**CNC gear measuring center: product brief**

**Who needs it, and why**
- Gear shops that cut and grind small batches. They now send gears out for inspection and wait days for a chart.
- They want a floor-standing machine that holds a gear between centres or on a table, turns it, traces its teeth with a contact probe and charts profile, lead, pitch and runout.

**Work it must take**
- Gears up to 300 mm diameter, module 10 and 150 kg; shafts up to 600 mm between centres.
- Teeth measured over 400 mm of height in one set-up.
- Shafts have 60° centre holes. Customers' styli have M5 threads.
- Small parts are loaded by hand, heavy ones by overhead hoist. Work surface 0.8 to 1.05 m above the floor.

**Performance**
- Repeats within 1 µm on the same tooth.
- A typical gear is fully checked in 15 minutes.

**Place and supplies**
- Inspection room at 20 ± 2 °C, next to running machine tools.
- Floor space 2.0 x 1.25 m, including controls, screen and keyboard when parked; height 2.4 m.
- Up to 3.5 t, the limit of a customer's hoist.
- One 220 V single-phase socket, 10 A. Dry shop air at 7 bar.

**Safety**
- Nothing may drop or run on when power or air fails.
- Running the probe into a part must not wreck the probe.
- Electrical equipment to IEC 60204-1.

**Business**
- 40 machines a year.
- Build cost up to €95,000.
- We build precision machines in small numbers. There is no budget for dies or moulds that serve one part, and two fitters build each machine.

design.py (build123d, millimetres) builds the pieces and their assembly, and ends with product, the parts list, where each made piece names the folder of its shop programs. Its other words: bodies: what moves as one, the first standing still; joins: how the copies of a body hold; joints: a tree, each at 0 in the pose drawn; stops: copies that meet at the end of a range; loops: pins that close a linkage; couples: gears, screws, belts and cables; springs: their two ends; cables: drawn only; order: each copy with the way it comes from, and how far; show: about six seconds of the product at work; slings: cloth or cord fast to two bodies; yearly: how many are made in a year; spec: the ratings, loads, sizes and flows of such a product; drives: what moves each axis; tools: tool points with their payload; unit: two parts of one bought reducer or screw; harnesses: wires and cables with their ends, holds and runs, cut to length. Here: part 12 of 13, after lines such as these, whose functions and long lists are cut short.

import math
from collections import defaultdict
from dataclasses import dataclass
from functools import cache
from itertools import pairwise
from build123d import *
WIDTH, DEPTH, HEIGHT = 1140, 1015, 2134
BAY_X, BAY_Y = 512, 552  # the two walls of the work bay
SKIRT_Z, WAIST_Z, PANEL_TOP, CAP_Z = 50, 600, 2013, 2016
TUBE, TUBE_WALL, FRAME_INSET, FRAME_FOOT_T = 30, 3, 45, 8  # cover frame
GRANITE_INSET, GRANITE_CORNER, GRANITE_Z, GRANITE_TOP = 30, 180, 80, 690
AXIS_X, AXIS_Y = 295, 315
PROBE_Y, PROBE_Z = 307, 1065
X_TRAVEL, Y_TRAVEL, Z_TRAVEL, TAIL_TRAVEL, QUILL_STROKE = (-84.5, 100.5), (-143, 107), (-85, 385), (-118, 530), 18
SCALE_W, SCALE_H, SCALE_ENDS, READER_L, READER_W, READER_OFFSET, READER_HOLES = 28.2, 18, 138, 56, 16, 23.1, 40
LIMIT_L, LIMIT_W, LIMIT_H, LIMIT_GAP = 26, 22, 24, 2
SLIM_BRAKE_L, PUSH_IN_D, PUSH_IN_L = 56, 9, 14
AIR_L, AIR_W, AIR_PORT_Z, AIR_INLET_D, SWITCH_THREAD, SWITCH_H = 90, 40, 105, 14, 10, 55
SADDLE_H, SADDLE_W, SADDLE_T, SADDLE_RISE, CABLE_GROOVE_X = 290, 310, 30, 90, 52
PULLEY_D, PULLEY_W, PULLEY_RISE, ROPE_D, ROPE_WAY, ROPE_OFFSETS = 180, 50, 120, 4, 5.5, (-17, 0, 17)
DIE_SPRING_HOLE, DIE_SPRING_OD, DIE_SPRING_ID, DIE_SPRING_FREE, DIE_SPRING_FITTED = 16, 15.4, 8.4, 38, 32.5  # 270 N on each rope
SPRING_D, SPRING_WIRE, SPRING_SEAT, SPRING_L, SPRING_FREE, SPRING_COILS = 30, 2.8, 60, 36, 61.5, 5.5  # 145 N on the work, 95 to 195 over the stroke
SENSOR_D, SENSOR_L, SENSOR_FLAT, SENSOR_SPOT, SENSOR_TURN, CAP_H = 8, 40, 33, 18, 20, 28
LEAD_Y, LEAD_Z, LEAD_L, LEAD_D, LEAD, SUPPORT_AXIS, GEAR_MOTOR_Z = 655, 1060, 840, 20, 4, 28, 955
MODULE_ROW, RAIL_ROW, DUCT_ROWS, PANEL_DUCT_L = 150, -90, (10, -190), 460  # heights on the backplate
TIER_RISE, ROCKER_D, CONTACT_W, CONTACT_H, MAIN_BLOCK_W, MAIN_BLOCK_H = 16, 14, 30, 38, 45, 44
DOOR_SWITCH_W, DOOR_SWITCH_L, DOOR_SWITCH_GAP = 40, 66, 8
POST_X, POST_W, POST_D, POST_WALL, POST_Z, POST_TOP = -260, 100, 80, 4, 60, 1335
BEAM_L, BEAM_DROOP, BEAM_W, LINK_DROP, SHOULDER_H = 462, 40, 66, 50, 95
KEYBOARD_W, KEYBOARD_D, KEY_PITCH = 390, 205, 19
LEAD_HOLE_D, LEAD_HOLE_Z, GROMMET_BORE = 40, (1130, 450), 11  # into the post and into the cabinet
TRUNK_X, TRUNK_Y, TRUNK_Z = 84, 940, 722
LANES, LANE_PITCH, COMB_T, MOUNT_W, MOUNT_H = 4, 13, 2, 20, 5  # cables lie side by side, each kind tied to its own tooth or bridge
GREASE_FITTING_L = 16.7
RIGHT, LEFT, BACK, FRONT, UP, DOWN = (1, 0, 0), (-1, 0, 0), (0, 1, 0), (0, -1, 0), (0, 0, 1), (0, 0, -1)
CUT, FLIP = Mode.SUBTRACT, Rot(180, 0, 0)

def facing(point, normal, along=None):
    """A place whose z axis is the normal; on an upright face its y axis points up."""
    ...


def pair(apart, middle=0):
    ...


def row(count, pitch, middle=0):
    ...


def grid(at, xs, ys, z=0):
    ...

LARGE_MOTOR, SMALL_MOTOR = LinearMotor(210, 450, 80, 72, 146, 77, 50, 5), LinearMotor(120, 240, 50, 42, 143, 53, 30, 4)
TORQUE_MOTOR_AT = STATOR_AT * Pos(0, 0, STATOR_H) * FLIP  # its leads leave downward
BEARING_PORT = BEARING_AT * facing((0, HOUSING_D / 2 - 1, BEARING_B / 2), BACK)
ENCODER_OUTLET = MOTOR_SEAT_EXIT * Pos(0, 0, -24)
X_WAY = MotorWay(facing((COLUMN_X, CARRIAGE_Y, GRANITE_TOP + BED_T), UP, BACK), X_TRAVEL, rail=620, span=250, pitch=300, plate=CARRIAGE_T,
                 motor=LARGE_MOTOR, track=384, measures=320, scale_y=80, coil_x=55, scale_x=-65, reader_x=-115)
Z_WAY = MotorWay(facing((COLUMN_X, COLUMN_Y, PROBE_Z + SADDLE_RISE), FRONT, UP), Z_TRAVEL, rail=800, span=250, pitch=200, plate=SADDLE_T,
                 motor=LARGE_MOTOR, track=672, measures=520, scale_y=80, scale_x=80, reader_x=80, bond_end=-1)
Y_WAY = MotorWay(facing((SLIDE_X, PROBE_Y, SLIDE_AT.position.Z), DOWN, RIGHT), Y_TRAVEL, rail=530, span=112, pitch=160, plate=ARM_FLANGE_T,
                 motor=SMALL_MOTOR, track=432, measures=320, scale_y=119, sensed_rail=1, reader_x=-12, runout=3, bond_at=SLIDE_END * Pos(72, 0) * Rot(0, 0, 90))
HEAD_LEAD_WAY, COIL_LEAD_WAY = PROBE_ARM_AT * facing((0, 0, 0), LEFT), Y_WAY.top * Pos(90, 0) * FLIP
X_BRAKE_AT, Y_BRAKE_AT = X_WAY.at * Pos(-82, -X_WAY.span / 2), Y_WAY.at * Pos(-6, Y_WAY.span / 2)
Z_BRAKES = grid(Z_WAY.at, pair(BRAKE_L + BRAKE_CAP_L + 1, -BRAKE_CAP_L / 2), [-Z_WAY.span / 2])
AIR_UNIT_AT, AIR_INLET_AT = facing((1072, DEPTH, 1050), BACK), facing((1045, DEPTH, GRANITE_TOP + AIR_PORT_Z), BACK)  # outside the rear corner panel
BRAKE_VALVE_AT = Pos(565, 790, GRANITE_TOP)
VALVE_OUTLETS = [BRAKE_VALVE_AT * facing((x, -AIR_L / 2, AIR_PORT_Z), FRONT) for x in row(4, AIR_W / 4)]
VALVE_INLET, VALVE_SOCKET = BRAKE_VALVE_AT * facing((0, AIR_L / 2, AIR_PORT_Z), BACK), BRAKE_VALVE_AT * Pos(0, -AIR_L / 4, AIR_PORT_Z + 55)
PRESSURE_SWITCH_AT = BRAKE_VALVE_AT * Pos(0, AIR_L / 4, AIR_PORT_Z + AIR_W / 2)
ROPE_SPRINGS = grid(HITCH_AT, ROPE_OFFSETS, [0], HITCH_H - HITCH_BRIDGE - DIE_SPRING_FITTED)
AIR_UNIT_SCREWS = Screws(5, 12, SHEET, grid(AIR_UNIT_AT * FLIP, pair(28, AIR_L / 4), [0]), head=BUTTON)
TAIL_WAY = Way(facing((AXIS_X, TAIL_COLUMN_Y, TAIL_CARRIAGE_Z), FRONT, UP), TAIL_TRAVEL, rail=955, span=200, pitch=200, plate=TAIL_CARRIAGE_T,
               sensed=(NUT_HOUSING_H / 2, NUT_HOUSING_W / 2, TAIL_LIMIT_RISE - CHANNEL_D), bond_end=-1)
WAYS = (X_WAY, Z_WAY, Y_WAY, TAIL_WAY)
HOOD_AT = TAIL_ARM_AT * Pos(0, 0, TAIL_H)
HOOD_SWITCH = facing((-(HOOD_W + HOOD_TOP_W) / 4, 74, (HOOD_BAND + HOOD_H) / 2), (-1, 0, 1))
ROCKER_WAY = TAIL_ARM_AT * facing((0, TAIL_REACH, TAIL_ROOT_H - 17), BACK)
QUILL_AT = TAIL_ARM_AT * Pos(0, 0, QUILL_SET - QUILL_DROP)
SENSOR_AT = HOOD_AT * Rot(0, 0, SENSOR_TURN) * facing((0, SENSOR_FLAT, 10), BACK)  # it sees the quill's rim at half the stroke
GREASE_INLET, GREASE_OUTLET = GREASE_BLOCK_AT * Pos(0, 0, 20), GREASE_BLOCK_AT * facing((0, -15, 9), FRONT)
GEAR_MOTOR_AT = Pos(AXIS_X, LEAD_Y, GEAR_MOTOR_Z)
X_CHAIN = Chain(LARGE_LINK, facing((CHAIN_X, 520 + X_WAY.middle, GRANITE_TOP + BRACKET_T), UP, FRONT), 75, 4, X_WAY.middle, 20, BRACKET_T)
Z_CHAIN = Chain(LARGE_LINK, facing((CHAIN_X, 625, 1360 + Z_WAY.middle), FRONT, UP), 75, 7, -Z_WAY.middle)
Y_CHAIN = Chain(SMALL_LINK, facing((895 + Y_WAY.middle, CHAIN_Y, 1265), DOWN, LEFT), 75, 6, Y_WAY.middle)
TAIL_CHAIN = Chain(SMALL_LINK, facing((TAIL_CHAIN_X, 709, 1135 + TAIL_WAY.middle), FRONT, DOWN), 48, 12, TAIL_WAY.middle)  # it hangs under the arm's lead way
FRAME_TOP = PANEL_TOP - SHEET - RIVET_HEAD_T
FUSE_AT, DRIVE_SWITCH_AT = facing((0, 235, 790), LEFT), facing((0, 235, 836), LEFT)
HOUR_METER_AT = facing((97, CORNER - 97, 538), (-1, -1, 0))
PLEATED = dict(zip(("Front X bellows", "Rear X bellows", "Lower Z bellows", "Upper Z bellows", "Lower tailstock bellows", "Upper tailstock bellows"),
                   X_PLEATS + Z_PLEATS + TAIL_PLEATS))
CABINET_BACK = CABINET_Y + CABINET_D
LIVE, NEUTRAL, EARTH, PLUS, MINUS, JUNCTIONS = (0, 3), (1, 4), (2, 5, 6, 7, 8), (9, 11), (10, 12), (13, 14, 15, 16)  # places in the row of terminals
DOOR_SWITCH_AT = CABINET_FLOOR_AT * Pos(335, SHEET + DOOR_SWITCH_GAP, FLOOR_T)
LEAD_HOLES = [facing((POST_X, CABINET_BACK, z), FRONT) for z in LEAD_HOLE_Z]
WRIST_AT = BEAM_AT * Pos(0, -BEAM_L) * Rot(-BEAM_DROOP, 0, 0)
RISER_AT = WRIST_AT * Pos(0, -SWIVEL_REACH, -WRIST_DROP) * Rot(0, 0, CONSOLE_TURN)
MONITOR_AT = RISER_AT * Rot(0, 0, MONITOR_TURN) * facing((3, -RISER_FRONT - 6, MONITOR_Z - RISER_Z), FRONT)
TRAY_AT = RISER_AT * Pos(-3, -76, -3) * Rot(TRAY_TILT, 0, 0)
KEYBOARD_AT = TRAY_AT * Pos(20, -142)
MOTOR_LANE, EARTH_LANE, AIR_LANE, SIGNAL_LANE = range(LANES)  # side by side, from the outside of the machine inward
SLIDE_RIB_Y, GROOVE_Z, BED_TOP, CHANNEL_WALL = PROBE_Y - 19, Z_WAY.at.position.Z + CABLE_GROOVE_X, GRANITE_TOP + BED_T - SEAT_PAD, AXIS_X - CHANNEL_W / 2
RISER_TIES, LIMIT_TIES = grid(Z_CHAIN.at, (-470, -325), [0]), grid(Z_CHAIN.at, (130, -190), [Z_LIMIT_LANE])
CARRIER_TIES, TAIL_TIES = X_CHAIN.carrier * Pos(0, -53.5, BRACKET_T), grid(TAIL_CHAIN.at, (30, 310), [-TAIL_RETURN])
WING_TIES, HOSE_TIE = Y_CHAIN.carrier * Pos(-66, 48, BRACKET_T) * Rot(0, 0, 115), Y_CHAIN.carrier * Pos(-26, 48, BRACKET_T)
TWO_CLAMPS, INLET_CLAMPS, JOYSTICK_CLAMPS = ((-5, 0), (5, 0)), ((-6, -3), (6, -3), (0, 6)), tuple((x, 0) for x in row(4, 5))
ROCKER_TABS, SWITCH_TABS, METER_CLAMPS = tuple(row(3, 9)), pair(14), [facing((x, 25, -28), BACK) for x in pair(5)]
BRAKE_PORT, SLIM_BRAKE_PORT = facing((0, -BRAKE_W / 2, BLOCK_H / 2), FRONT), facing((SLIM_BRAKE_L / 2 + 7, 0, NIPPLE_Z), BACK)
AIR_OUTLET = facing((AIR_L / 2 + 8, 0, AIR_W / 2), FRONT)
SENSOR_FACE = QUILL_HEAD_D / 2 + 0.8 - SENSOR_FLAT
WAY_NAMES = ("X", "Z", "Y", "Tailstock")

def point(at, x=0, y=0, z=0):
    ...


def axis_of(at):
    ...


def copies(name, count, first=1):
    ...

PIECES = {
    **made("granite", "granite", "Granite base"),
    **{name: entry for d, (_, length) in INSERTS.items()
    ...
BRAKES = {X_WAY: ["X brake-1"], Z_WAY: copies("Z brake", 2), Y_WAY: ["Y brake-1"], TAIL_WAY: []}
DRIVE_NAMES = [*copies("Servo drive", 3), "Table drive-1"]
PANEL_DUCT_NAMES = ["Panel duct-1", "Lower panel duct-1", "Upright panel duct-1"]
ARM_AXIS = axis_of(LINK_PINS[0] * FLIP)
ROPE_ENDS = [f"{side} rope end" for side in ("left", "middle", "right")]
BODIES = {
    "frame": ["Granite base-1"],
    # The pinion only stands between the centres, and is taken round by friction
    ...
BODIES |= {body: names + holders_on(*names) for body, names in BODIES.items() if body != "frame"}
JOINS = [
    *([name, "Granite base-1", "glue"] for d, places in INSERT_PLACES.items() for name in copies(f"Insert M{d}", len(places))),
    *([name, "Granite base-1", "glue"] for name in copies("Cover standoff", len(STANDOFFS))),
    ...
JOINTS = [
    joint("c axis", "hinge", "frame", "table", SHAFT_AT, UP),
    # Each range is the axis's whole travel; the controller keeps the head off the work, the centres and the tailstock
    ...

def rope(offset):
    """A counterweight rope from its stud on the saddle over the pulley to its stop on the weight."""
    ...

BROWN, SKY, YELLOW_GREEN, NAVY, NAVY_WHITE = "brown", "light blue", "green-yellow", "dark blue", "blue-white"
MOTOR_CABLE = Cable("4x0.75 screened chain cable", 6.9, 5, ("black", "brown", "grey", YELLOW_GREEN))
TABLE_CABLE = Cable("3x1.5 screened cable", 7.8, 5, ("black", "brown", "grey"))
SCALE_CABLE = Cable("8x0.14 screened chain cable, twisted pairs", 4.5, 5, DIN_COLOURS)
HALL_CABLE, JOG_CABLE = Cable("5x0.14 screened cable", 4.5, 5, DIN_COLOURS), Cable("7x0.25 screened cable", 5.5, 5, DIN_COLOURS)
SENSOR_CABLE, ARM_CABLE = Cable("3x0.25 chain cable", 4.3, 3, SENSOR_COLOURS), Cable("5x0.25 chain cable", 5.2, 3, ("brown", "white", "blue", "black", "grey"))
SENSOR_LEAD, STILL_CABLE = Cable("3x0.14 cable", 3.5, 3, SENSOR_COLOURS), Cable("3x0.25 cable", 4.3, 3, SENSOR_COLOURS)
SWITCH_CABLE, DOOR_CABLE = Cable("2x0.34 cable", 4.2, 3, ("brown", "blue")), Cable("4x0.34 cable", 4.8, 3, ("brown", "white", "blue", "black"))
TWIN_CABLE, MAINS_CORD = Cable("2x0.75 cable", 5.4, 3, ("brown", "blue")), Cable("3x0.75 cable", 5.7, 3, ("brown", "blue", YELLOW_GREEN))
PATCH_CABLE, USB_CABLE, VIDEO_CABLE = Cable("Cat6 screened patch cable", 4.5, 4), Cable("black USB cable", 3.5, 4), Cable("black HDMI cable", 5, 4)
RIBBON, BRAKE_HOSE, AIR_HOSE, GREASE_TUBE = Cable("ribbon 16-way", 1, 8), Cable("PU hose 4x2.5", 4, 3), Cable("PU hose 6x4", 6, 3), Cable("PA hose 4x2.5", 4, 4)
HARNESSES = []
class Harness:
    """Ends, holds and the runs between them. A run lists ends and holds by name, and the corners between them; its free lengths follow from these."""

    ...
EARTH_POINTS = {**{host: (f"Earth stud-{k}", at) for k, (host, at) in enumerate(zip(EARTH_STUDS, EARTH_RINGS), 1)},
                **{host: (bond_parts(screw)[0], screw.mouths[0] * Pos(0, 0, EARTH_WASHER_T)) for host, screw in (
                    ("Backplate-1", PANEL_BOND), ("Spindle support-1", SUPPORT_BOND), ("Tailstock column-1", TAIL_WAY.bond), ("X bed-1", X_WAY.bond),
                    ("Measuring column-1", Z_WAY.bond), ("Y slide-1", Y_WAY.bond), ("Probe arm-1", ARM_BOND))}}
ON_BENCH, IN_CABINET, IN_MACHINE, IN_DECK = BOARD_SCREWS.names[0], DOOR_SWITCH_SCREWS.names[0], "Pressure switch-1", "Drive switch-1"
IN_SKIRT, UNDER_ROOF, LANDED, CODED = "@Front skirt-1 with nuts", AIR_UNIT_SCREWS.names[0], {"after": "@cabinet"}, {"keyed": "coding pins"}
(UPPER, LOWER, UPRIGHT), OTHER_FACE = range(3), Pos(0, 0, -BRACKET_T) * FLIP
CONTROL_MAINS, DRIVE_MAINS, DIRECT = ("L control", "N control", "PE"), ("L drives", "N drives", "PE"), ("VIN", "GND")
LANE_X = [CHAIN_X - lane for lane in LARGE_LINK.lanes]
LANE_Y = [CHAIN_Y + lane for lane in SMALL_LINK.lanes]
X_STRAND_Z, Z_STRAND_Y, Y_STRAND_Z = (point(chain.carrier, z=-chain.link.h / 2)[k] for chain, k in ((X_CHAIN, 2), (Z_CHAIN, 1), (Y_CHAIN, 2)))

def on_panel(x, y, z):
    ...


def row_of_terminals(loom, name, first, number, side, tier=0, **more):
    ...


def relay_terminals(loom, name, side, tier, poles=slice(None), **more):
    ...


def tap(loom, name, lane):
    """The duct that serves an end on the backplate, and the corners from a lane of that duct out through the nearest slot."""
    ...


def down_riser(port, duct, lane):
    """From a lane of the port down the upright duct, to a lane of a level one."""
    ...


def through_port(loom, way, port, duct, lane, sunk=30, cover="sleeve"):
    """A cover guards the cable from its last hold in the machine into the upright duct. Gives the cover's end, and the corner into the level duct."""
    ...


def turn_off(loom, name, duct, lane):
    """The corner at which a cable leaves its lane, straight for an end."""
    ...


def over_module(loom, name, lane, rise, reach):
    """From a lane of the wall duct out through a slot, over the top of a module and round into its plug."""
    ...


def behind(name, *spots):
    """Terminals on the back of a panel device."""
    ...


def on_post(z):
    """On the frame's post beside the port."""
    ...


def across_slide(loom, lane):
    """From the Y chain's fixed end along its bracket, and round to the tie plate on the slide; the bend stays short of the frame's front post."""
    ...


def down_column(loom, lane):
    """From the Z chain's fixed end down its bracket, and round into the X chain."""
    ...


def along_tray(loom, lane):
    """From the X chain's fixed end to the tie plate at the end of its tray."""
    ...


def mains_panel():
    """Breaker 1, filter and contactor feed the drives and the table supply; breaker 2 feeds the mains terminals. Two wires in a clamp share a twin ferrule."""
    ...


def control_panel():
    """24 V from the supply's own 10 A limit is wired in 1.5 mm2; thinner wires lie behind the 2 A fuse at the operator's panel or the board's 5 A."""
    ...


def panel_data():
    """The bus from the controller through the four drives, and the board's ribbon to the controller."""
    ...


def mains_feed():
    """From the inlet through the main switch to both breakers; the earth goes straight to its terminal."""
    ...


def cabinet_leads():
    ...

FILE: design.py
def safety_cables():
    """The relay's upper tiers: the door sensor's supply and its two outputs; S31, S32 of the pressure switch and S41, S42; the two loops of the stop buttons."""
    loom, lane = Harness("Door switch", IN_CABINET), (-8, 42)
    ends = (loom.end("switch", "Door switch-1", "M12 4", DOOR_SWITCH_AT * facing((0, DOOR_SWITCH_L, DOOR_SWITCH_W / 2), BACK)), relay_terminals(loom, "relay", UPPER, 0))
    x, _, z = turn_off(loom, ends[1], UPPER, lane)
    loom.run(ends[0], (-230, 520, 60), loom.mount("cabinet floor right"))
    bare = loom.breakout("cover end", (x, 516, z - 35), UP)
    loom.run("cabinet floor right", (x, 516, 51), bare, duct=PANEL_DUCT_NAMES[UPRIGHT], cover="sleeve")
    loom.run(bare, (x, 516, z), turn_off(loom, ends[1], UPPER, lane), ends[1], duct=PANEL_DUCT_NAMES[UPPER])
    loom.cable(DOOR_CABLE, *ends, ("+24 door", "DOOR 2", "GND", "DOOR 1"), 0.05)

    loom, lane, port, trunk = Harness("Brake valve", IN_MACHINE), (-4, 50), (516, 624), (TRUNK_Y + 3, TRUNK_Z)
    valve = loom.end("valve", "Brake valve-1", "M8 3", VALVE_SOCKET)
    switch = loom.end("pressure switch", "Pressure switch-1", "M12 4", PRESSURE_SWITCH_AT * Pos(0, 0, SWITCH_H))
    sensed = relay_terminals(loom, "relay S31-S32", UPPER, 1, slice(2), **LANDED)
    fed = row_of_terminals(loom, "terminals", MINUS[1], 2, UPPER, 1, **LANDED)
    side, plate = loom.mount("valve side"), loom.plate("trunk plate", 1)
    x, fork = loom.seats[plate].position.X, loom.breakout("fork", on_panel(150, DUCT_ROWS[UPPER] + lane[0], lane[1]), FRONT)
    loom.dress(valve, (565, 767.5, 905), (530, 800, 905), side)
    loom.dress(switch, (565, 812.5, 932), (528, 815, 932), side)
    loose = loom.breakout("last tie", (140, *trunk), LEFT)
    loom.run(side, (533, 815, 728), (525, 880, TRUNK_Z), (525, *trunk), loose, duct="Rear duct-1", cover="ties")
    loom.run(loose, (x, *trunk), (x, 625, TRUNK_Z), plate, duct="Left duct-1")
    loom.run(*through_port(loom, (plate, (x, 522, 700), (x, *port)), port, UPPER, lane), fork, duct=PANEL_DUCT_NAMES[UPRIGHT])
    loom.dress(fork, turn_off(loom, sensed, UPPER, lane), turn_off(loom, sensed, UPPER, (-33, lane[1])), sensed)
    loom.dress(fork, turn_off(loom, fed, UPPER, lane), fed)
    loom.cable(SWITCH_CABLE, valve, fed, ("GND", "BRAKES"), 0.1, first=(3, 4))
    loom.cable(SWITCH_CABLE, switch, sensed, ("S31", "S32"), 0.01, first=(1, 4))


def motor_cables():
    """Each coil's cable runs unbroken to its drive; the screen is clamped to the plug's earth pin."""
    loom, lane, port, wall = Harness("Linear motors", IN_MACHINE), MOTOR_LANE, (490, 662), (-22, 662)
    x = LANE_X[lane]
    (y_moving, y_fixed), (z_moving, z_fixed), (x_moving, _) = (loom.chain(chain, lane) for chain in (Y_CHAIN, Z_CHAIN, X_CHAIN))
    loom.end("X coil", "X motor coil-1", "lead", X_WAY.coil_at * facing((37, -LARGE_MOTOR.coil_w / 2, 31.5), FRONT))
    loom.terminals("Y coil", "Y motor coil-1", grid(COIL_LEAD_WAY * FLIP, pair(4), pair(4)), after="Y motor coil-1")
    loom.end("Z coil", "Z motor coil-1", "lead", Z_WAY.coil_at * facing((CABLE_GROOVE_X - 3, -LARGE_MOTOR.coil_w / 2, 33), FRONT))
    loom.run("Y coil", (950, PROBE_Y, 995), (988, 212, 1085.5), loom.tie("wing", "Y chain carrier-1", WING_TIES * Pos(0, LANE_PITCH / 2)),
             (955, LANE_Y[lane], 1092), y_moving)
    loom.run(y_fixed, *across_slide(loom, lane), (x, Z_STRAND_Y, 1232), z_moving)
    loom.run("Z coil", loom.hidden_mount("saddle groove", 3), (x, Z_STRAND_Y, GROOVE_Z - 3), z_moving)
    loom.run(z_fixed, *down_column(loom, lane), x_moving)
    loom.run("X coil", loom.hidden_mount("carriage rear"), (x, 642, 758), (x, 642, X_STRAND_Z), x_moving)
    chain_plate, trunk_plate = along_tray(loom, lane), loom.plate("trunk plate", 0)
    left, rear = loom.seats[trunk_plate].position.X, TRUNK_Y + 18
    loom.run(chain_plate, (x, 860, TRUNK_Z), (x, rear, TRUNK_Z), (left, rear, TRUNK_Z), (left, 610, TRUNK_Z), trunk_plate, duct="Rear duct-1", cover="ties")
    forks = [loom.breakout(f"fork {k}", (wall[0], y, wall[1]), BACK) for k, y in enumerate((600, 640), 1)]
    loom.run(trunk_plate, (left, 526, 702), (left, *port), (wall[0], *port), forks[0])
    loom.run(*forks, duct="Cabinet duct-1")
    for axis, drive, fork in zip("XYZ", DRIVE_NAMES, (1, 1, 0)):
        plug = loom.plug(f"{axis} drive", drive, "motor", fitted_in_place=True, **CODED, **LANDED)
        loom.run(forks[fork], *over_module(loom, plug, wall, 28, 48))
        loom.cable(MOTOR_CABLE, f"{axis} coil", plug, [*(f"{axis} {phase}" for phase in "UVW"), "PE"], 2.8)


def scale_cable(loom, axis, head, plug):
    """EnDat 2.2 on the drive's D-sub."""
    nets = [f"{axis} {net}" for net in ("0V", "+5V", "sense 0V", "sense +5V", "DATA+", "DATA-", "CLOCK+", "CLOCK-")]
    loom.cable(SCALE_CABLE, head, plug, nets, 0.15, second=(2, 4, 10, 12, 5, 13, 8, 15))


def limit_pair(loom, way, board, leads, spot, along, body):
    """The two normally closed switches of an axis lie in series: their leads meet in a sealed splice, and one cable goes on to the board."""
    k = WAYS.index(way)
    axis = WAY_NAMES[k]
    first, second = (loom.end(f"{axis} limit {n}", f"Limit switch-{2 * k + n}", "lead", at * lead) for n, at, lead in zip((1, 2), way.limits, leads))
    splice, signal = loom.joint(f"{axis} splice", "splice", spot, along, body), f"{axis[0]}_LIMIT"
    loom.cable(SENSOR_LEAD, first, splice, ("+24V", f"{axis} link", "GND"), 0.05, second=(1, 4, 3))
    loom.cable(SENSOR_LEAD, second, splice, (f"{axis} link", signal, "GND"), 0.05, second=(4, 2, 3))
    loom.cable(STILL_CABLE if body == "frame" else SENSOR_CABLE, splice, loom.board(board, **LANDED), ("+24V", signal, "GND"), 0.05)
    return first, second, splice


LIMIT_ENDS = [facing((side * LIMIT_L / 2, 0, LIMIT_H / 2), (side, 0, 0)) for side in (-1, 1)]


def signal_cables():
    """Read heads, scanning head and limit switches of X, Y and Z, in the lane that is farthest from the motors' cables."""
    loom, lane, port, wall = Harness("Axis signals", IN_MACHINE), SIGNAL_LANE, (500, 645), (-22, 645)
    x = LANE_X[lane]
    (y_moving, y_fixed), (z_moving, z_fixed), (x_moving, _) = (loom.chain(chain, lane) for chain in (Y_CHAIN, Z_CHAIN, X_CHAIN))
    for axis, way in zip(WAY_NAMES, WAYS[:3]):
        loom.end(f"{axis} read head", f"{axis} read head-1", "lead", way.reader_at * facing((READER_L / 2, 0, 12), RIGHT))
    head = loom.end("scanning head", "Scanning head-1", "M8 8", HEAD_LEAD_WAY * Pos(0, 0, 1) * FLIP, after="Head magnet-1")
    loom.run(head, loom.mount("arm channel"), (795, PROBE_Y, 1074), (870, 256, 1070), (990, 245, 1080),
             loom.tie("under wing", "Y chain carrier-1", WING_TIES * Pos(0, -LANE_PITCH / 2)), (953, LANE_Y[lane], 1088), y_moving)
    loom.run("Y read head", loom.hidden_mount("arm flange"), (968, 214, 1117), (968, LANE_Y[lane], 1106), y_moving)
    *_, slide_plate = over = across_slide(loom, lane)
    loom.run(y_fixed, *over, (x, Z_STRAND_Y, 1240), z_moving)
    front, rear, splice = limit_pair(loom, Y_WAY, "y limits", LIMIT_ENDS, (1000, 245, 1222), RIGHT, "saddle")
    loom.dress(front, (578, 214, 1138), (578, 166, 1138), (590, 166, 1222), (690, SLIDE_RIB_Y, 1222), loom.mount("slide nose"), loom.mount("slide middle"), splice)
    loom.dress(rear, (1106, 214, 1138), (1106, 166, 1138), (1094, 166, 1220), (960, 205, 1218), (960, 245, 1222), splice)
    loom.run(splice, (loom.seats[slide_plate].position.X, 245, 1224), slide_plate)
    loom.run("Z read head", (743, 464, 1296), loom.hidden_mount("saddle top"), (852, 447, 1288), (852, 441, GROOVE_Z + 4), loom.hidden_mount("saddle groove", -4),
             (x, 448, GROOVE_Z + 8), z_moving)
    *_, low_tie, _ = down = down_column(loom, lane)
    loom.run(z_fixed, *down, x_moving)
    loom.run("X read head", (743, 519, 755), loom.hidden_mount("carriage front"), loom.hidden_mount("carriage land"), (x, 519, 759), (x, 630, 759), (x, 630, X_STRAND_Z),
             x_moving)
    side = LIMIT_TIES[0].position.X
    lower, upper, splice = limit_pair(loom, Z_WAY, "z limits", LIMIT_ENDS, (side, 620, 1170), UP, "column")
    loom.dress(upper, (888, 468, 1713), (side, 468, 1713), (side, 621, 1700),
               *(loom.tie(f"limit lead {k}", "Z chain bracket-1", at) for k, at in enumerate(LIMIT_TIES, 1)), splice)
    loom.dress(lower, (888, 466, 896), (960, 466, 896), loom.mount("column side"), (side, 615, 1080), splice)
    loom.run(splice, low_tie)
    chain_plate, trunk_plate, limit_plate = along_tray(loom, lane), loom.plate("trunk plate", 2), loom.plate("trunk plate", 3)
    left, right, rear_y = loom.seats[trunk_plate].position.X, loom.seats[limit_plate].position.X, TRUNK_Y - 13
    joined, parted = loom.breakout("bed fork", (800, rear_y, TRUNK_Z), LEFT), loom.breakout("trunk fork", (left + 4, 680, TRUNK_Z), FRONT)
    loom.run(chain_plate, (x, 855, TRUNK_Z), (x, rear_y, TRUNK_Z), joined, (left + 4, rear_y, TRUNK_Z), parted, duct="Rear duct-1", cover="ties")
    front, rear, splice = limit_pair(loom, X_WAY, "x limits", 2 * [facing((-5, LIMIT_W / 2, 8), BACK)], (852, 862, 735), BACK, "frame")
    loom.dress(front, (849, 282, 738), loom.mount("bed front", after=X_WAY.limit_screws.names[0]), loom.mount("bed rear"), splice)
    loom.dress(rear, (850, 824, 738), splice)
    loom.dress(splice, (850, 885, 733), (850, rear_y, 726), joined)

    forks = [loom.breakout(f"fork {k}", (wall[0], y, wall[1]), BACK) for k, y in enumerate((660, 800, 850), 1)]
    loom.run(parted, (left, 625, TRUNK_Z), trunk_plate, (left, 530, 700), (left, *port), (wall[0], *port), forks[0])
    loom.run(*forks, duct="Cabinet duct-1")
    for axis, drive, fork in zip("XYZ", DRIVE_NAMES, (2, 2, 1)):
        plug = loom.plug(f"{axis} feedback", drive, "feedback", keyed="marker sleeve and length", **LANDED)
        loom.run(forks[fork], *over_module(loom, plug, wall, 18, 32))
        scale_cable(loom, axis, f"{axis} read head", plug)
    plug = loom.plug("probe input", "Motion controller-1", "head", **LANDED)
    loom.run(forks[0], *over_module(loom, plug, wall, 18, 32))
    loom.cable(SCALE_CABLE, head, plug, [f"head {net}" for net in ("0V", "+12V", "trip A", "trip B", "DATA+", "DATA-", "CLOCK+", "CLOCK-")], 0.3)

    port, low = (520, 634), (-18, 18)
    fork = loom.breakout("board fork", on_panel(-40, DUCT_ROWS[LOWER] + low[0], low[1]), BACK)
    loom.run(parted, (right, 625, TRUNK_Z), limit_plate)
    loom.run(*through_port(loom, (limit_plate, (right, port[0], 697), (right, *port)), port, LOWER, low, 380, "ties"), fork, duct=PANEL_DUCT_NAMES[LOWER])
    for board in ("x limits", "z limits", "y limits"):
        loom.run(fork, turn_off(loom, board, LOWER, low), board, duct=PANEL_DUCT_NAMES[LOWER])


def table_cables():
    """The motor's own leads come out under the spindle, and end in plugs beside its support, so that the spindle lifts out with them."""
    motor_leads, hall_pads = Pos(-49.3, 6.5, 71), Pos(49.7, 0, 59) * Rot(0, 0, 90)
    phases, halls = [f"C {phase}" for phase in "UVW"], ["Hall 0V", "Hall +5V", "Hall U", "Hall V", "Hall W"]
    for name, by, nets, cable, mm2, amps, lead, under, lane, y, port, wall, socket, loop in (
            ("Table motor", "Mega-Fit 2x2", phases, TABLE_CABLE, 1.5, 10, motor_leads, [point(TORQUE_MOTOR_AT * motor_leads, z=11), (214, 305, 648)], 2, 290, (471, 663),
             (-38, 664), "motor", (34, 54)),
            ("Hall sensors", "Micro-Fit 2x3", halls, HALL_CABLE, 0.14, 0.03, hall_pads, [(345, AXIS_Y, 651), (270, 345, 651), (217, 332, 651)], 3, 318, (472, 648),
             (-42, 648), "hall", (22, 32))):
        leads, loom = Harness(f"{name} leads", "@spindle"), Harness(name, IN_MACHINE)
        plate = loom.plate("table plate", lane)
        x = loom.seats[plate].position.X
        pair_at = facing((x, y + 32, 700), FRONT)
        ends = leads.end("motor", "Torque motor leads-1", "lead", TORQUE_MOTOR_AT * lead), leads.end("plug", None, by, pair_at, mates=f"{name}.socket")
        leads.dress(ends[0], *under, (*under[-1][:2], 719), (135, y, 719), (x, y, 700), ends[1], cover="sleeve")
        leads.pairs(nets, *ends, mm2, [f"{colour} PTFE" for colour in cable.colours], amps)
        ends = loom.end("socket", None, by, pair_at * FLIP, mates=f"{name} leads.plug"), loom.plug("drive", "Table drive-1", socket, **CODED, **LANDED)
        loom.run(ends[0], plate)
        bare = loom.breakout("cover end", (wall[0], 590, wall[1]), BACK)
        loom.run(plate, (x, port[0] + 4, 705), (20, *port), (wall[0], *port), bare, cover="sleeve")
        loom.run(bare, *over_module(loom, ends[1], wall, *loop))
        loom.cable(cable, *ends, nets, amps)

    loom, port, wall = Harness("Table encoder", IN_MACHINE), (482, 646), (-33, 646)
    ends = (loom.end("encoder", "Encoder body-1", "lead", ENCODER_OUTLET),
            loom.plug("C feedback", "Table drive-1", "feedback", keyed="marker sleeve and length", fitted_in_place=True, **LANDED))
    loom.run(ends[0], (128, AXIS_Y, 750), loom.mount("spindle side"), (124, port[0], 697), (70, *port), (wall[0], *port), *over_module(loom, ends[1], wall, 18, 32))
    scale_cable(loom, "C", *ends)


def tailstock_cables():
    def to_board(loom, lane, port, low, end):
        plate = loom.plate("tailstock plate", lane)
        loom.run(*through_port(loom, (plate, (110, loom.seats[plate].position.Y, 699), (90, *port)), port, LOWER, low, 380),
                 *[turn_off(loom, end, LOWER, low)] * ("board" in loom.ends[end]), end, duct=PANEL_DUCT_NAMES[LOWER])
        return plate

    # The arm's own wiring ends in a plug, so that the arm comes off with it; the pair is pushed back into the lead way
    z, nets = ROCKER_WAY.position.Z, ("+24V", "UP", "GND", "PRELOAD", "DOWN")
    loom, pair_at = Harness("Tailstock arm", "Sensor nut-1"), facing((AXIS_X, 573, z), FRONT)
    sensor = loom.end("sensor", "Preload sensor-1", "lead", SENSOR_AT * Pos(0, 0, SENSOR_FACE + SENSOR_L))
    switch = loom.terminals("switch", "Tailstock rocker-1", grid(HOOD_AT * HOOD_SWITCH * FLIP, [0], ROCKER_TABS, ROCKER_D), "spade 4.8", fitted_in_place=True)
    splice, plug = loom.joint("splice", "splice", (254, 455, 1245), BACK, "tailstock"), loom.end("plug", None, "M8 5", pair_at, mates="Tailstock chain.socket", body="tailstock")
    loom.run(sensor, (258, 405, 1283), (254, 425, 1246), splice)
    loom.run(switch, (275, 389, 1268), (280, 420, 1246), (254, 425, 1245), splice)
    loom.run(splice, loom.mount("tailstock hollow"), (256, 505, 1246), (266, 516, 1300), (AXIS_X, 520, z), plug)
    loom.cable(STILL_CABLE, switch, splice, ("+24V", "UP", "DOWN"), 0.02, first=(2, 1, 3), second=(1, 2, 5))
    loom.cable(SENSOR_LEAD, sensor, splice, ("+24V", "PRELOAD", "GND"), 0.02, second=(1, 4, 3))
    loom.cable(ARM_CABLE, splice, plug, nets, 0.04)

    loom, low = Harness("Tailstock chain", IN_MACHINE), (-10, 28)
    socket = loom.end("socket", None, "M8 5", pair_at * FLIP, mates="Tailstock arm.plug", body="tailstock")
    strip = loom.joint("jacket end", "strip", on_panel(-150, DUCT_ROWS[LOWER] + low[0], low[1]), BACK)
    moving, fixed = loom.chain(TAIL_CHAIN, 1)
    x, back = loom.seats[moving].position.X, TAIL_TIES[0].position.X
    loom.run(socket, (AXIS_X, 630, z), loom.mount("tailstock back"))
    loom.run("tailstock back", (152, 629, z), (x, 602, z + 4), moving, length=240)
    loom.run(fixed, (x, 698, 1398), (back, 704, 1398), *(loom.tie(f"bracket {k}", "Tailstock chain bracket-1", at) for k, at in enumerate(TAIL_TIES, 1)),
             loom.tie("post", "Frame post-5", on_post(830) * Pos(0, -8), after="@cover frame"), (63, 605, 785), (200, 575, 730), (200, 522.5, 699),
             to_board(loom, 0, (509, 622), low, strip))
    loom.cable(ARM_CABLE, socket, strip, nets, 0.04)
    for board in ("rocker", "preload"):
        loom.dress(strip, turn_off(loom, loom.board(board, **LANDED), LOWER, low), board)
    for pin, (net, colour, end) in enumerate(zip(nets, ARM_CABLE.colours, ("rocker.1", "rocker.2", "preload.3", "preload.2", "rocker.3")), 1):
        loom.wire(net, f"{strip}.{pin}", end, 0.25, colour, 0.04)

    loom = Harness("Tailstock limits", IN_MACHINE)
    lower, upper, splice = limit_pair(loom, TAIL_WAY, "tailstock limits", 2 * LIMIT_ENDS[:1], (236, 674, 1040), UP, "frame")
    loom.dress(upper, loom.mount("channel top"), loom.mount("channel middle"), (234, 652, 1180), (234, 652, 1115), splice)
    loom.dress(lower, splice)
    loom.dress(splice, loom.mount("channel foot"), (232, 676, 790), (225, 600, 700), (225, 509.5, 697), to_board(loom, 1, (502, 622), (-20, 26), "tailstock limits"))

    loom = Harness("Tailstock motor", IN_MACHINE)
    ends = loom.end("gear motor", "Gear motor can-1", "lead", GEAR_MOTOR_AT * Pos(-17, 0, -147) * FLIP), loom.board("motor", **LANDED)
    loom.run(ends[0], (278, 652, 740), (260, 580, 698), (250, 496.5, 698), to_board(loom, 2, (496, 622), (-20, 34), ends[1]))
    loom.cable(TWIN_CABLE, *ends, ("MOTOR_UP", "MOTOR_DOWN"), 2.2)

def operator_wires():
    """Both stop buttons lie in each of the relay's two loops. The fuse feeds the control circuit; the drive switch and the off button lie in the relay's
    enable input, and the on button resets it through the contactor's mirror contact."""
    loom, lane, port = Harness("Operator buttons", IN_DECK), (8, 50), (480, 626)
    (left, right), rows = pair(CONTACT_W / 2), pair(CONTACT_H - 12)
    front, side = (loom.terminals(name, on, behind(on, *((x, y) for x in (left, right) for y in rows))) for name, on in (
        ("front stop", "Stop contacts-1"), ("side stop", "Stop contacts-2")))
    off = loom.terminals("off", "Button contact-2", behind("Button contact-2", *((right, y) for y in rows)))
    on = loom.terminals("on", "Lit button contact-1", behind("Lit button contact-1", *((x, y) for x in row(3, CONTACT_W / 3)[:2] for y in rows)))
    fuse = loom.terminals("fuse", "Fuse barrel-1", behind("Fuse barrel-1", *TWO_CLAMPS))
    switch = loom.terminals("drive switch", "Drive switch-1", grid(DRIVE_SWITCH_AT * FLIP, [0], SWITCH_TABS, ROCKER_D), "spade 4.8")
    loops, enable = relay_terminals(loom, "relay S11-S22", UPPER, 2, **LANDED), relay_terminals(loom, "relay X2", LOWER, 2, slice(3, 4), **LANDED)
    feed, junction = row_of_terminals(loom, "24 V", PLUS[0], 2, UPPER, 1, **LANDED), row_of_terminals(loom, "junctions", JUNCTIONS[1], 3, UPPER, **LANDED)
    forks = [loom.breakout(f"fork {k}", (85, y, 812), BACK) for k, y in enumerate((252, 292, 338), 1)]
    loom.dress(front, (406, 135, 803), (406, 135, 870), (235, 120, 882), loom.mount("deck front", -3), (130, 78, 882), loom.mount("deck side", -3), (85, 215, 812), *forks,
               cover="braid")
    for fork, end in ((0, fuse), (0, switch), (1, on), (2, off), (2, side)):
        _, y, z = loom.ends[end]["at"]
        loom.dress(end, (70, y, z), (85, y, 812), forks[fork])
    bare, corner = through_port(loom, (loom.mount("apron side", 3), (12, 440, 722), (40, 468, 700), (40, *port)), port, UPPER, lane, 15, "braid")
    split = loom.breakout("riser fork", (*corner[:2], corner[2] + 20), DOWN)
    taps = [loom.breakout(f"panel fork {k}", on_panel(tap(loom, name, lane)[1][0][0] + 14, DUCT_ROWS[UPPER] + lane[0], lane[1]), BACK)
            for k, name in enumerate((junction, feed), 1)]
    loom.dress(forks[2], (85, 352, 812), (45, 352, 730), (11, 352, 725), "apron side", cover="braid")
    loom.run(bare, split, duct=PANEL_DUCT_NAMES[UPRIGHT])
    loom.run(split, corner, *taps, duct=PANEL_DUCT_NAMES[UPPER])
    loom.run(split, down_riser(port, LOWER, lane)[1], *(on_panel(*spot) for spot in tap(loom, enable, lane)[1]), enable, duct=PANEL_DUCT_NAMES[UPRIGHT])
    for fork, end in ((0, junction), (1, feed), (1, loops)):
        loom.dress(taps[fork], *(on_panel(*spot) for spot in tap(loom, end, lane)[1]), end)
    for k in (1, 2):
        for net, start, end in ((f"S{k}1", f"{loops}.{2 * k - 1}", f"{side}.{2 * k - 1}"), (f"stop link {k}", f"{side}.{2 * k}", f"{front}.{2 * k - 1}"),
                                (f"S{k}2", f"{front}.{2 * k}", f"{loops}.{2 * k}")):
            loom.wire(net, start, end, 0.5, NAVY, 0.01)
    loom.wire("VIN", f"{feed}.1", f"{fuse}.1", 1.5, NAVY, 0.7)
    for net, start, end, amps in (
            ("+24F", f"{fuse}.2", f"{junction}.3", 0.6), ("+24F", f"{fuse}.2", f"{switch}.1", 0.02), ("SWITCHED", f"{switch}.2", f"{off}.1", 0.02),
            ("ENABLE", f"{off}.2", f"{enable}.1", 0.01), ("ENABLE", f"{off}.2", f"{on}.1", 0.01), ("START", f"{on}.2", f"{junction}.2", 0.01),
            ("DRIVES ON", f"{junction}.1", f"{on}.3", 0.02), ("GND", f"{on}.4", f"{feed}.2", 0.02)):
        loom.wire(net, start, end, 0.5, NAVY_WHITE if net == "GND" else NAVY, amps)

    loom, low, port = Harness("Jog panel", IN_DECK), (-21, 40), (471, 625)
    board, strip = loom.board("jog panel", **LANDED), loom.joint("jacket end", "strip", (245, 135, 803), RIGHT)
    sticks = [loom.terminals(f"joystick {k}", f"Joystick housing-{k}", behind(f"Joystick housing-{k}", *JOYSTICK_CLAMPS)) for k in (1, 2)]
    key = loom.terminals("key", "Button contact-1", behind("Button contact-1", *((left, y) for y in rows)))
    forks = [loom.breakout(f"fork {k}", (loom.ends[name]["at"][0] - 14, 135, 803), RIGHT) for k, name in enumerate(sticks, 1)]
    loom.dress(strip, *forks, (380, 135, 803), (409, 100, 741), key)
    for fork, stick in zip(forks, sticks):
        loom.dress(fork, (loom.ends[stick]["at"][0], 135, 803), stick)
    loom.run(strip, (205, 130, 803), (140, 75, 850), (66, 115, 882), loom.mount("deck side", 4), (66, 230, 882), (108, 290, 780), (60, 320, 722), loom.mount("apron side", -4))
    loom.run(*through_port(loom, ("apron side", (12, 425, 716), (48, 466, 695), (48, *port)), port, LOWER, low), turn_off(loom, board, LOWER, low), board,
             duct=PANEL_DUCT_NAMES[UPRIGHT])
    nets = ("+5V", "JOG_X", "JOG_Y", "JOG_Z", "JOG_C", "JOG_KEY", "GND")
    loom.cable(JOG_CABLE, board, strip, nets, 0.02)
    clamps = "joystick 1.1", "joystick 1.2", "joystick 1.3", "joystick 2.2", "joystick 2.3", "key.2", "joystick 1.4"
    for pin, (net, colour, end) in enumerate(zip(nets, JOG_CABLE.colours, clamps), 1):
        loom.wire(net, f"{strip}.{pin}", end, 0.25, colour, 0.02)
    for core, start, end in ((0, "joystick 1.1", "joystick 2.1"), (0, "joystick 2.1", "key.1"), (6, "joystick 1.4", "joystick 2.4")):
        loom.wire(nets[core], start, end, 0.25, JOG_CABLE.colours[core], 0.01)

    loom, low, port = Harness("Hour meter", IN_SKIRT), (-10, 50), (489, 622)
    ends = (loom.terminals("meter", "Hour meter-1", [HOUR_METER_AT * at for at in METER_CLAMPS]), row_of_terminals(loom, "terminals", LIVE[0], 2, LOWER, **LANDED))
    loom.run(ends[0], (117, 78, 750), (60, 150, 750), (45, 190, 698), loom.mount("meter lead"))  # with a loop, to draw the meter out of the skirt
    loom.dress("meter lead", loom.plate("table plate", 0))
    loom.run(*through_port(loom, ("table plate 1", (54, 468, 698), (58, *port)), port, LOWER, low), turn_off(loom, ends[1], LOWER, low), ends[1], duct=PANEL_DUCT_NAMES[UPRIGHT])
    loom.cable(TWIN_CABLE, *ends, CONTROL_MAINS[:2], 0.01)


def earth_leads():
    """Each lead has ring terminals of its own. The roof, the door and the two service panels end a branch, so that taking one off leaves the others earthed."""
    def lead(name, after):
        return Harness(f"{name} earth", after)

    def close(loom):
        loom.wire("PE", *(f"{end}.1" for end in loom.ends), 2.5, f"{YELLOW_GREEN} flex")

    def from_terminal(loom, place, side, tier, lane, **more):
        end = row_of_terminals(loom, "terminal", place, 1, side, tier, **more)
        return [end, *(on_panel(*spot) for spot in tap(loom, end, lane)[1][::-1])]

    first = len(HARNESSES)
    # Cabinet
    for name, host, place, tier, lane, y, onward in (("Backplate", "Backplate-1", EARTH[4], 1, (20, 16), 474, [(-41, 474, 95), (-35, 453, 95)]),
                                                     ("Cabinet", "Cabinet side-1", EARTH[3], 1, (-4, 26), 478, [(-55, 478, 75), (-15, 400, 75)])):
        loom = lead(name, IN_CABINET)
        loom.dress(*from_terminal(loom, place, LOWER, tier, lane), down_riser((y, 0), LOWER, lane)[1], *onward, loom.ring(host, turn=180 * (host == "Backplate-1")))
    loom = lead("Door", IN_CABINET)  # behind the computer, which slides out over a clear floor
    loom.dress(loom.ring("Connector plate-1", 1, -20), (-405, 1010, 125), (-556, 880, 90), loom.mount("cabinet side rear"), (-556, 490, 55), loom.mount("cabinet hinge"))
    loom.run("cabinet hinge", (-552, 490, 200), (-535, 450, 260), (-550, 408, 215), loom.ring("Cabinet door-1", turn=180, after="@door"))
    loom, lane = lead("Connector plate", IN_CABINET), (22, 46)
    loom.run(*from_terminal(loom, EARTH[0], LOWER, 0, lane), on_panel(-282, DUCT_ROWS[LOWER] + lane[0], lane[1]), (-150, 937, 50), loom.mount("cabinet floor rear", -3),
             duct=PANEL_DUCT_NAMES[LOWER])
    loom.dress("cabinet floor rear", (-240, 937, 50), (-280, 975, 70), (-372, 1018, 140), loom.ring("Connector plate-1", 0, 20))

    # From the cabinet to the apron, the tower and the spindle support
    for name, place, tier, lane, port in (("Apron", EARTH[3], 0, (8, 28), (466, 636)), ("Tower", EARTH[2], 0, (4, 42), (526, 660)),
                                          ("Spindle", EARTH[2], 1, (0, 34), (470, 636))):
        loom = lead(name, UNDER_ROOF if name == "Tower" else IN_MACHINE)
        if name == "Apron":
            outside = loom.ring("Apron-1"), (18, 468, 745), (20, *port)
        elif name == "Spindle":
            outside = loom.mount("spindle side", -4), (133, 440, 697), (110, 470, 698), (110, *port)
            loom.dress("spindle side", (132, 372, 697), (126, 372, 814), (126, 407, 814), loom.ring("Spindle support-1"))
        else:
            ties = [loom.tie(f"post {k}", "Frame post-5", on_post(z)) for k, z in enumerate(row(5, 285, 1350), 1)]
            outside = ties[0], (62, 597, 750), (62, 560, 745), (20, 526, 740), (20, *port)
            loom.dress(*ties, (62, 597, 1945), (72, 640, 1965), (72, 640, 2020), loom.ring("Tailstock wall-1"))
        loom.run(*through_port(loom, outside, port, LOWER, lane, 15), *from_terminal(loom, place, LOWER, tier, lane, **LANDED)[::-1], duct=PANEL_DUCT_NAMES[UPRIGHT])

    # Skirts
    loom, on_bench = lead("Front skirt", IN_SKIRT), {"after": EARTH_POINTS["Front skirt-1"][0].replace("stud", "nut")}
    loom.dress(loom.ring("Apron-1", 1, -40), (27.5, 447, 722), (27.5, 447, 560), (11, 590, 560), loom.ring("Front skirt-1", **on_bench))
    loom = lead("Rear skirt", IN_SKIRT)
    loom.run(loom.ring("Front skirt-1", 1, 180, **on_bench), (12, 668, 560), (12, 668, 490), (12, 702, 490), (12, 702, 560), loom.ring("Rear skirt-1"))

    # Under the roof
    lip = PANEL_TOP + MOUNT_H + 2
    loom = lead("Left panel", UNDER_ROOF)
    loom.dress(loom.ring("Tailstock wall-1", 1, 60), (55, 710, lip), (55, 780, lip), loom.ring("Left panel-1"))
    loom = lead("Probe wall", UNDER_ROOF)
    loom.dress(loom.ring("Tailstock wall-1", 2, -60), (50, BAY_Y + 25, lip), loom.mount("tailstock lip"), (BAY_X + 25, BAY_Y + 25, lip), loom.mount("probe lip"),
               (BAY_X + 55, 160, lip), loom.ring("Probe wall-1"))
    loom = lead("Front panel", UNDER_ROOF)
    loom.dress(loom.ring("Probe wall-1", 1, -40), (780, 60, lip), loom.mount("front lip"), (920, 70, lip), loom.ring("Front panel-1"))
    loom, x, under = lead("Corner panel", UNDER_ROOF), WIDTH - FRAME_INSET - TUBE / 2 - 7, FRAME_TOP - TUBE - 7
    loom.dress(loom.ring("Front panel-1", 1, -45), (x, 167, lip), (x, 220, under), loom.mount("tube 1"), loom.mount("tube 2"), (x, 800, under), (x, 850, lip), (x, 900, lip),
               loom.ring("Corner panel-1"))
    # These three have a loop, so that the cover can be drawn off far enough to undo its nut
    loom = lead("Right panel", UNDER_ROOF)
    loom.run(loom.ring("Corner panel-1", 1, 30), (1062, 864, lip + 4), (1062, 830, 1840), (1120, 790, 1840), (1122, 790, 1999), loom.ring("Right panel-1"))
    loom = lead("Rear panel", UNDER_ROOF)
    loom.run(loom.ring("Left panel-1", 1, 60), (75, 880, lip + 4), (150, 920, 1880), (230, 995, 1880), (230, 997, 1999), loom.ring("Rear panel-1"))
    loom = lead("Roof", UNDER_ROOF)
    loom.run(loom.ring("Left panel-1", 2, 30), (230, 800, 2030), (230, 840, 2120), loom.ring("Roof-1"))

    # Castings; the moving ones through their chains
    loom = lead("Tailstock column", IN_MACHINE)
    loom.dress(loom.ring("Spindle support-1", 1, -60), (142, 440, 814), (142, 490, 770), (290, 563, 700), loom.mount("column foot", 3), (392, 563, 697), (392, 600, 770),
               (392, 658, 800), loom.mount("column front", -3), loom.ring("Tailstock column-1", 0, 70))
    loom = lead("X bed", IN_MACHINE)
    loom.dress(loom.ring("Tailstock column-1", 1, 110), loom.mount("column front", 3), (398, 658, 810), (471, 566, 730), (471, 566, 697), loom.mount("jack foot", 3))
    loom.run("jack foot", (471, 640, 698), (497, 670, 700), (522, 670, 700), (520, 880, 706), (515, TRUNK_Y, 706), (890, TRUNK_Y, 706),
             (890, 912, 738), (890, 878, 736), loom.ring("X bed-1"), duct="Rear duct-1")
    loom, x = lead("Measuring column", IN_MACHINE), LANE_X[EARTH_LANE]
    moving, _ = loom.chain(X_CHAIN, EARTH_LANE)
    loom.dress(loom.ring("X bed-1", 1, -130), (945, 896, 736), (985, 890, 742), (x, 860, 735), along_tray(loom, EARTH_LANE))
    loom.dress(moving, (x, 590, 865), (1005, 600, 883), (981, 585, 883), loom.tie("carrier", "X chain carrier-1", CARRIER_TIES * Pos(0, -4.5)), (982, 472, 883), (960, 472, 862),
               (932, 472, 862), loom.ring("Measuring column-1", 0, 110))
    loom = lead("Y slide", IN_MACHINE)
    moving, fixed = loom.chain(Z_CHAIN, EARTH_LANE)
    loom.dress(loom.ring("Measuring column-1", 1, 70), (915, 476, 857), (960, 477, 857), (978, 477, 883), loom.tie("carrier", "X chain carrier-1", CARRIER_TIES * Pos(0, -8.5)),
               (978, 580, 883), (x, 595, 960), *loom.riser(EARTH_LANE)[::-1], fixed)
    loom.dress(moving, (x, Z_STRAND_Y - 4, 1280), (1114, 420, 1270), loom.ring("Y slide-1", 0, -20))
    loom = lead("Probe arm", IN_MACHINE)
    moving, fixed = loom.chain(Y_CHAIN, EARTH_LANE)
    loom.dress(fixed, *across_slide(loom, EARTH_LANE), (1084, 320, 1222), (1086, 335, 1242), (1114, 362, 1242), loom.ring("Y slide-1", 1, 20))
    loom.dress(loom.ring("Probe arm-1"), (983, 180, 1112), (950, LANE_Y[EARTH_LANE], 1109), moving)
    for loom in HARNESSES[first:]:
        close(loom)


def air_hoses():
    """From the service unit through the bulkhead union to the valve, and from there to each brake."""
    loom = Harness("Air feed", AIR_UNIT_SCREWS.names[0])
    ends = loom.end("unit", "Air unit-1", "fitting", AIR_UNIT_AT * AIR_OUTLET * Pos(0, 0, 20)), loom.end("union", "Air inlet-1", "fitting", AIR_INLET_AT * Pos(0, 0, 12))
    loom.run(ends[0], point(AIR_UNIT_AT * AIR_OUTLET, z=110), point(AIR_INLET_AT, 0, 60, 55), point(AIR_INLET_AT, z=55), ends[1])
    loom.cable(AIR_HOSE, *ends)
    loom, z = Harness("Valve feed", AIR_UNIT_SCREWS.names[0]), GRANITE_TOP + AIR_PORT_Z
    ends = (loom.end("union", "Air inlet-1", "fitting", AIR_INLET_AT * Pos(0, 0, -22) * FLIP),
            loom.end("valve", "Brake valve-1", "fitting", VALVE_INLET * Pos(0, 0, PUSH_IN_L)))
    loom.run(ends[0], (AIR_INLET_AT.position.X, 925, z), loom.mount("rear stop"), (BRAKE_VALVE_AT.position.X, 910, z), ends[1])
    loom.cable(AIR_HOSE, *ends)

    loom, lane, trunk = Harness("Brake hoses", IN_MACHINE), AIR_LANE, (TRUNK_Y + 2, TRUNK_Z + 16)
    x = LANE_X[lane]
    (y_moving, y_fixed), (z_moving, z_fixed), (x_moving, _) = (loom.chain(chain, lane) for chain in (Y_CHAIN, Z_CHAIN, X_CHAIN))
    brakes = [loom.end(on.replace("-", " "), on, "fitting", at * Pos(0, 0, PUSH_IN_L)) for on, at in (
        ("X brake-1", X_BRAKE_AT * BRAKE_PORT), ("Y brake-1", Y_BRAKE_AT * SLIM_BRAKE_PORT), *zip(BRAKES[Z_WAY], (at * BRAKE_PORT for at in Z_BRAKES)))]
    loom.run(brakes[0], (990, 468, 750), (992, 500, 884), loom.tie("carrier", "X chain carrier-1", CARRIER_TIES * Pos(0, LANE_PITCH / 2)), length=179)  # taut, beside the chain
    loom.run("carrier", (993, 600, 883), (x, 600, X_STRAND_Z), x_moving)
    loom.ends[brakes[1]]["after"] = "Y brake-1"  # before the probe arm hides it
    loom.run(brakes[1], (889, 187, 1119), loom.tie("wing", "Y chain carrier-1", HOSE_TIE * OTHER_FACE), (962, 183, 1098), (962, LANE_Y[lane], 1103), y_moving)
    for brake in brakes[2:]:
        loom.run(brake, (x, Z_STRAND_Y + 9, loom.ends[brake]["at"][2]), (x, Z_STRAND_Y + 9, 1240), z_moving)
    loom.run(y_fixed, *across_slide(loom, lane), (x, Z_STRAND_Y, 1236), z_moving)
    loom.run(z_fixed, *down_column(loom, lane), x_moving)
    plate, foot = along_tray(loom, lane), loom.mount("valve foot")
    loom.run(plate, (x, 890, trunk[1]), (x, *trunk), (603, *trunk), (603, 880, trunk[1]), foot, duct="Rear duct-1", cover="ties")
    for k, (brake, at) in enumerate(zip(brakes, VALVE_OUTLETS), 1):
        outlet = loom.end(f"outlet {k}", "Brake valve-1", "fitting", at * Pos(0, 0, PUSH_IN_L))
        loom.run(foot, (600, 700, 700), (at.position.X, 700, z), outlet)
        loom.cable(BRAKE_HOSE, outlet, brake)


def grease_tube():
    """From the grease block on the tailstock column to the table's bearing."""
    loom = Harness("Table grease", IN_MACHINE)
    ends = [loom.end(name, f"Grease fitting-{k}", "fitting", at * Pos(0, 0, GREASE_FITTING_L))
            for k, (name, at) in enumerate((("block", GREASE_OUTLET), ("bearing", BEARING_PORT)), 1)]
    loom.run(ends[0], (380, 894, 800), (450, 894, 694), (530, 894, 694), (530, 666, 694), (477, 666, 697), loom.mount("jack foot", -3), (477, 557, 697),
             loom.mount("column foot", -3), (AXIS_X, 557, 697), (AXIS_X, 520, BEARING_PORT.position.Z), ends[1])
    loom.cable(GREASE_TUBE, *ends)


def console_cables():
    """Down the back of the riser, in a loop round each joint of the arm, and through the post to the computer."""
    loom, lane = Harness("Console", "Keyboard-1"), (12, 38)
    mains, video = loom.plug("monitor mains", "Monitor-1", "mains"), loom.plug("monitor video", "Monitor-1", "video")
    keyboard = loom.end("keyboard lead", "Keyboard-1", "lead", KEYBOARD_AT * facing((-90, KEYBOARD_D / 2, 12), BACK))
    riser, wrist, beam = map(loom.mount, ("riser", "wrist", "link"))
    for k, at in enumerate(LEAD_HOLES, 1):
        loom.holds[f"grommet {k}"] = {"by": f"Split grommet-{k}", "at": point(at), "along": axis_of(at)}
    loom.run(mains, *(point(MONITOR_AT, *spot) for spot in ((-146, -298, 14), (-96, -298, 10), (-85, -150, -20))), point(RISER_AT, -25, 5, 275), riser)
    loom.run(video, *(point(MONITOR_AT, *spot) for spot in ((84, -225, 10), (45, -225, -45))), point(RISER_AT, 40, 12, 270), point(RISER_AT, 0, 0, 270), riser)
    loom.dress(keyboard, point(TRAY_AT, -70, -24, 12), point(TRAY_AT, -66, -24, 60), point(RISER_AT, -34, -12, 110), point(RISER_AT, -36, -5, 228),
               point(RISER_AT, 0, -5, 228), riser)
    loom.run(riser, point(WRIST_AT, 45, -75, -30), point(WRIST_AT, 40, -65, -100), wrist, cover="spiral")
    loom.run(wrist, point(WRIST_AT, 30, 75, -100), beam, cover="spiral")
    loom.run(beam, (POST_X - 15, 890, 1215), (POST_X - 110, 900, 1100), (POST_X - 40, 890, 1020), (POST_X, 930, LEAD_HOLE_Z[0]), "grommet 1", cover="spiral", length=580)
    loom.run("grommet 1", *((POST_X, CABINET_BACK + 50, z) for z in LEAD_HOLE_Z), "grommet 2", cover="spiral")
    fork = loom.breakout("fork", (POST_X - 60, 945, 400), (-1, -1, -1))
    loom.run("grommet 2", fork)
    for start, socket, cable, amps in ((video, "video", VIDEO_CABLE, 0.05), (keyboard, "keyboard", USB_CABLE, 0.1)):
        plug = loom.plug(socket, "Computer-1", socket, keyed="either socket serves")
        loom.run(fork, plug)
        loom.cable(cable, start, plug, amps=amps)
    terminals = row_of_terminals(loom, "terminals", LIVE[1], 3, UPPER, 1, fitted_in_place=True)
    loom.run("grommet 2", (POST_X, 985, LEAD_HOLE_Z[1]), (-190, 995, 380), (-130, 1012, 360), on_panel(-292, DUCT_ROWS[UPPER] + lane[0], lane[1]),
             turn_off(loom, terminals, UPPER, lane), terminals, duct=PANEL_DUCT_NAMES[UPPER])
    loom.cable(MAINS_CORD, mains, terminals, CONTROL_MAINS, 0.25)


for lay in (mains_panel, control_panel, panel_data, mains_feed, cabinet_leads, safety_cables, motor_cables, signal_cables, table_cables, tailstock_cables,
            operator_wires, earth_leads, air_hoses, grease_tube, console_cables):
    lay()

product = {
    "name": "CNC gear measuring center",
    "yearly": 40,
    "pieces": PIECES,
    "bodies": BODIES,
    "joins": JOINS,
    "joints": JOINTS,
    "loops": [{"between": ["arm link", "arm wrist"], "at": point(WRIST_AT, z=-LINK_DROP), "axis": ARM_AXIS}],
    "stops": [*({"joint": "quill", "at": end, "between": ["Quill-1", name]} for end, name in zip(pair(QUILL_STROKE), ("Quill sleeve-1", "Spring cap-1"))),
              {"joint": "cabinet door", "at": 0, "between": ["Cabinet door-1", "Door catch magnet-1"]}],
    "couples": [
        {"follows": "lead screw", "drive": "tailstock", "ratio": 360 / LEAD, "between": ["Lead screw-1", "Lead nut-1"], "unit": True},
        {"follows": "counterweight", "drive": "z axis", "ratio": 1, "cable": True},
    ],
    "springs": [{"copy": "Quill spring-1", "from": ["quill", point(QUILL_AT, z=SPRING_SEAT)], "to": ["tailstock", point(QUILL_AT, z=SPRING_SEAT + SPRING_L)]},
                *({"copy": copy, "from": [body, point(at)], "to": ["saddle", point(at, z=DIE_SPRING_FITTED)]}
                  for copy, body, at in zip(copies("Rope spring", 3), ROPE_ENDS, ROPE_SPRINGS))],
    "slings": [[f"{name}-1", *cover.bodies] for name, cover in PLEATED.items()],
    "cables": [rope(offset) for offset in ROPE_OFFSETS],
    # Supplies: mains 220 V 5 A at Connector-1, through the main switch to both breakers; 24 V 10 A from the power supply; 48 V 6.7 A from the table supply.
    # Breaker-1, the filter and the contactor feed the three servo drives and the table supply. Breaker-2 feeds the bridged mains terminals, and those the
    # power supply, the computer, the monitor, the filter fan, the hour meter and the mains lamp. The cabinet, its door and each outer panel of the
    # machine have an earth stud, and the backplate and the castings an earth screw, wired back to the inlet. Shop air comes to Air unit-1, which gives 6 bar.
    # The board takes 24 V, and has one cable to the controller; its two relays reverse the gear motor, whose current passes the safety relay.
    # The two stop buttons lie in series. They, the cabinet's door switch, the pressure switch and the head's overtravel open the safety relay. At once it
    # cuts the gear motor, vents the four brakes and has the controller stop the axes at peak force (X in 4 from 100 mm/s, in 0.4 from a probing 30 mm/s);
    # 0.5 s later it drops the contactor and takes the torque off the drives. A bus joins the controller and the drives.
    "harnesses": [loom.entry() for loom in HARNESSES],
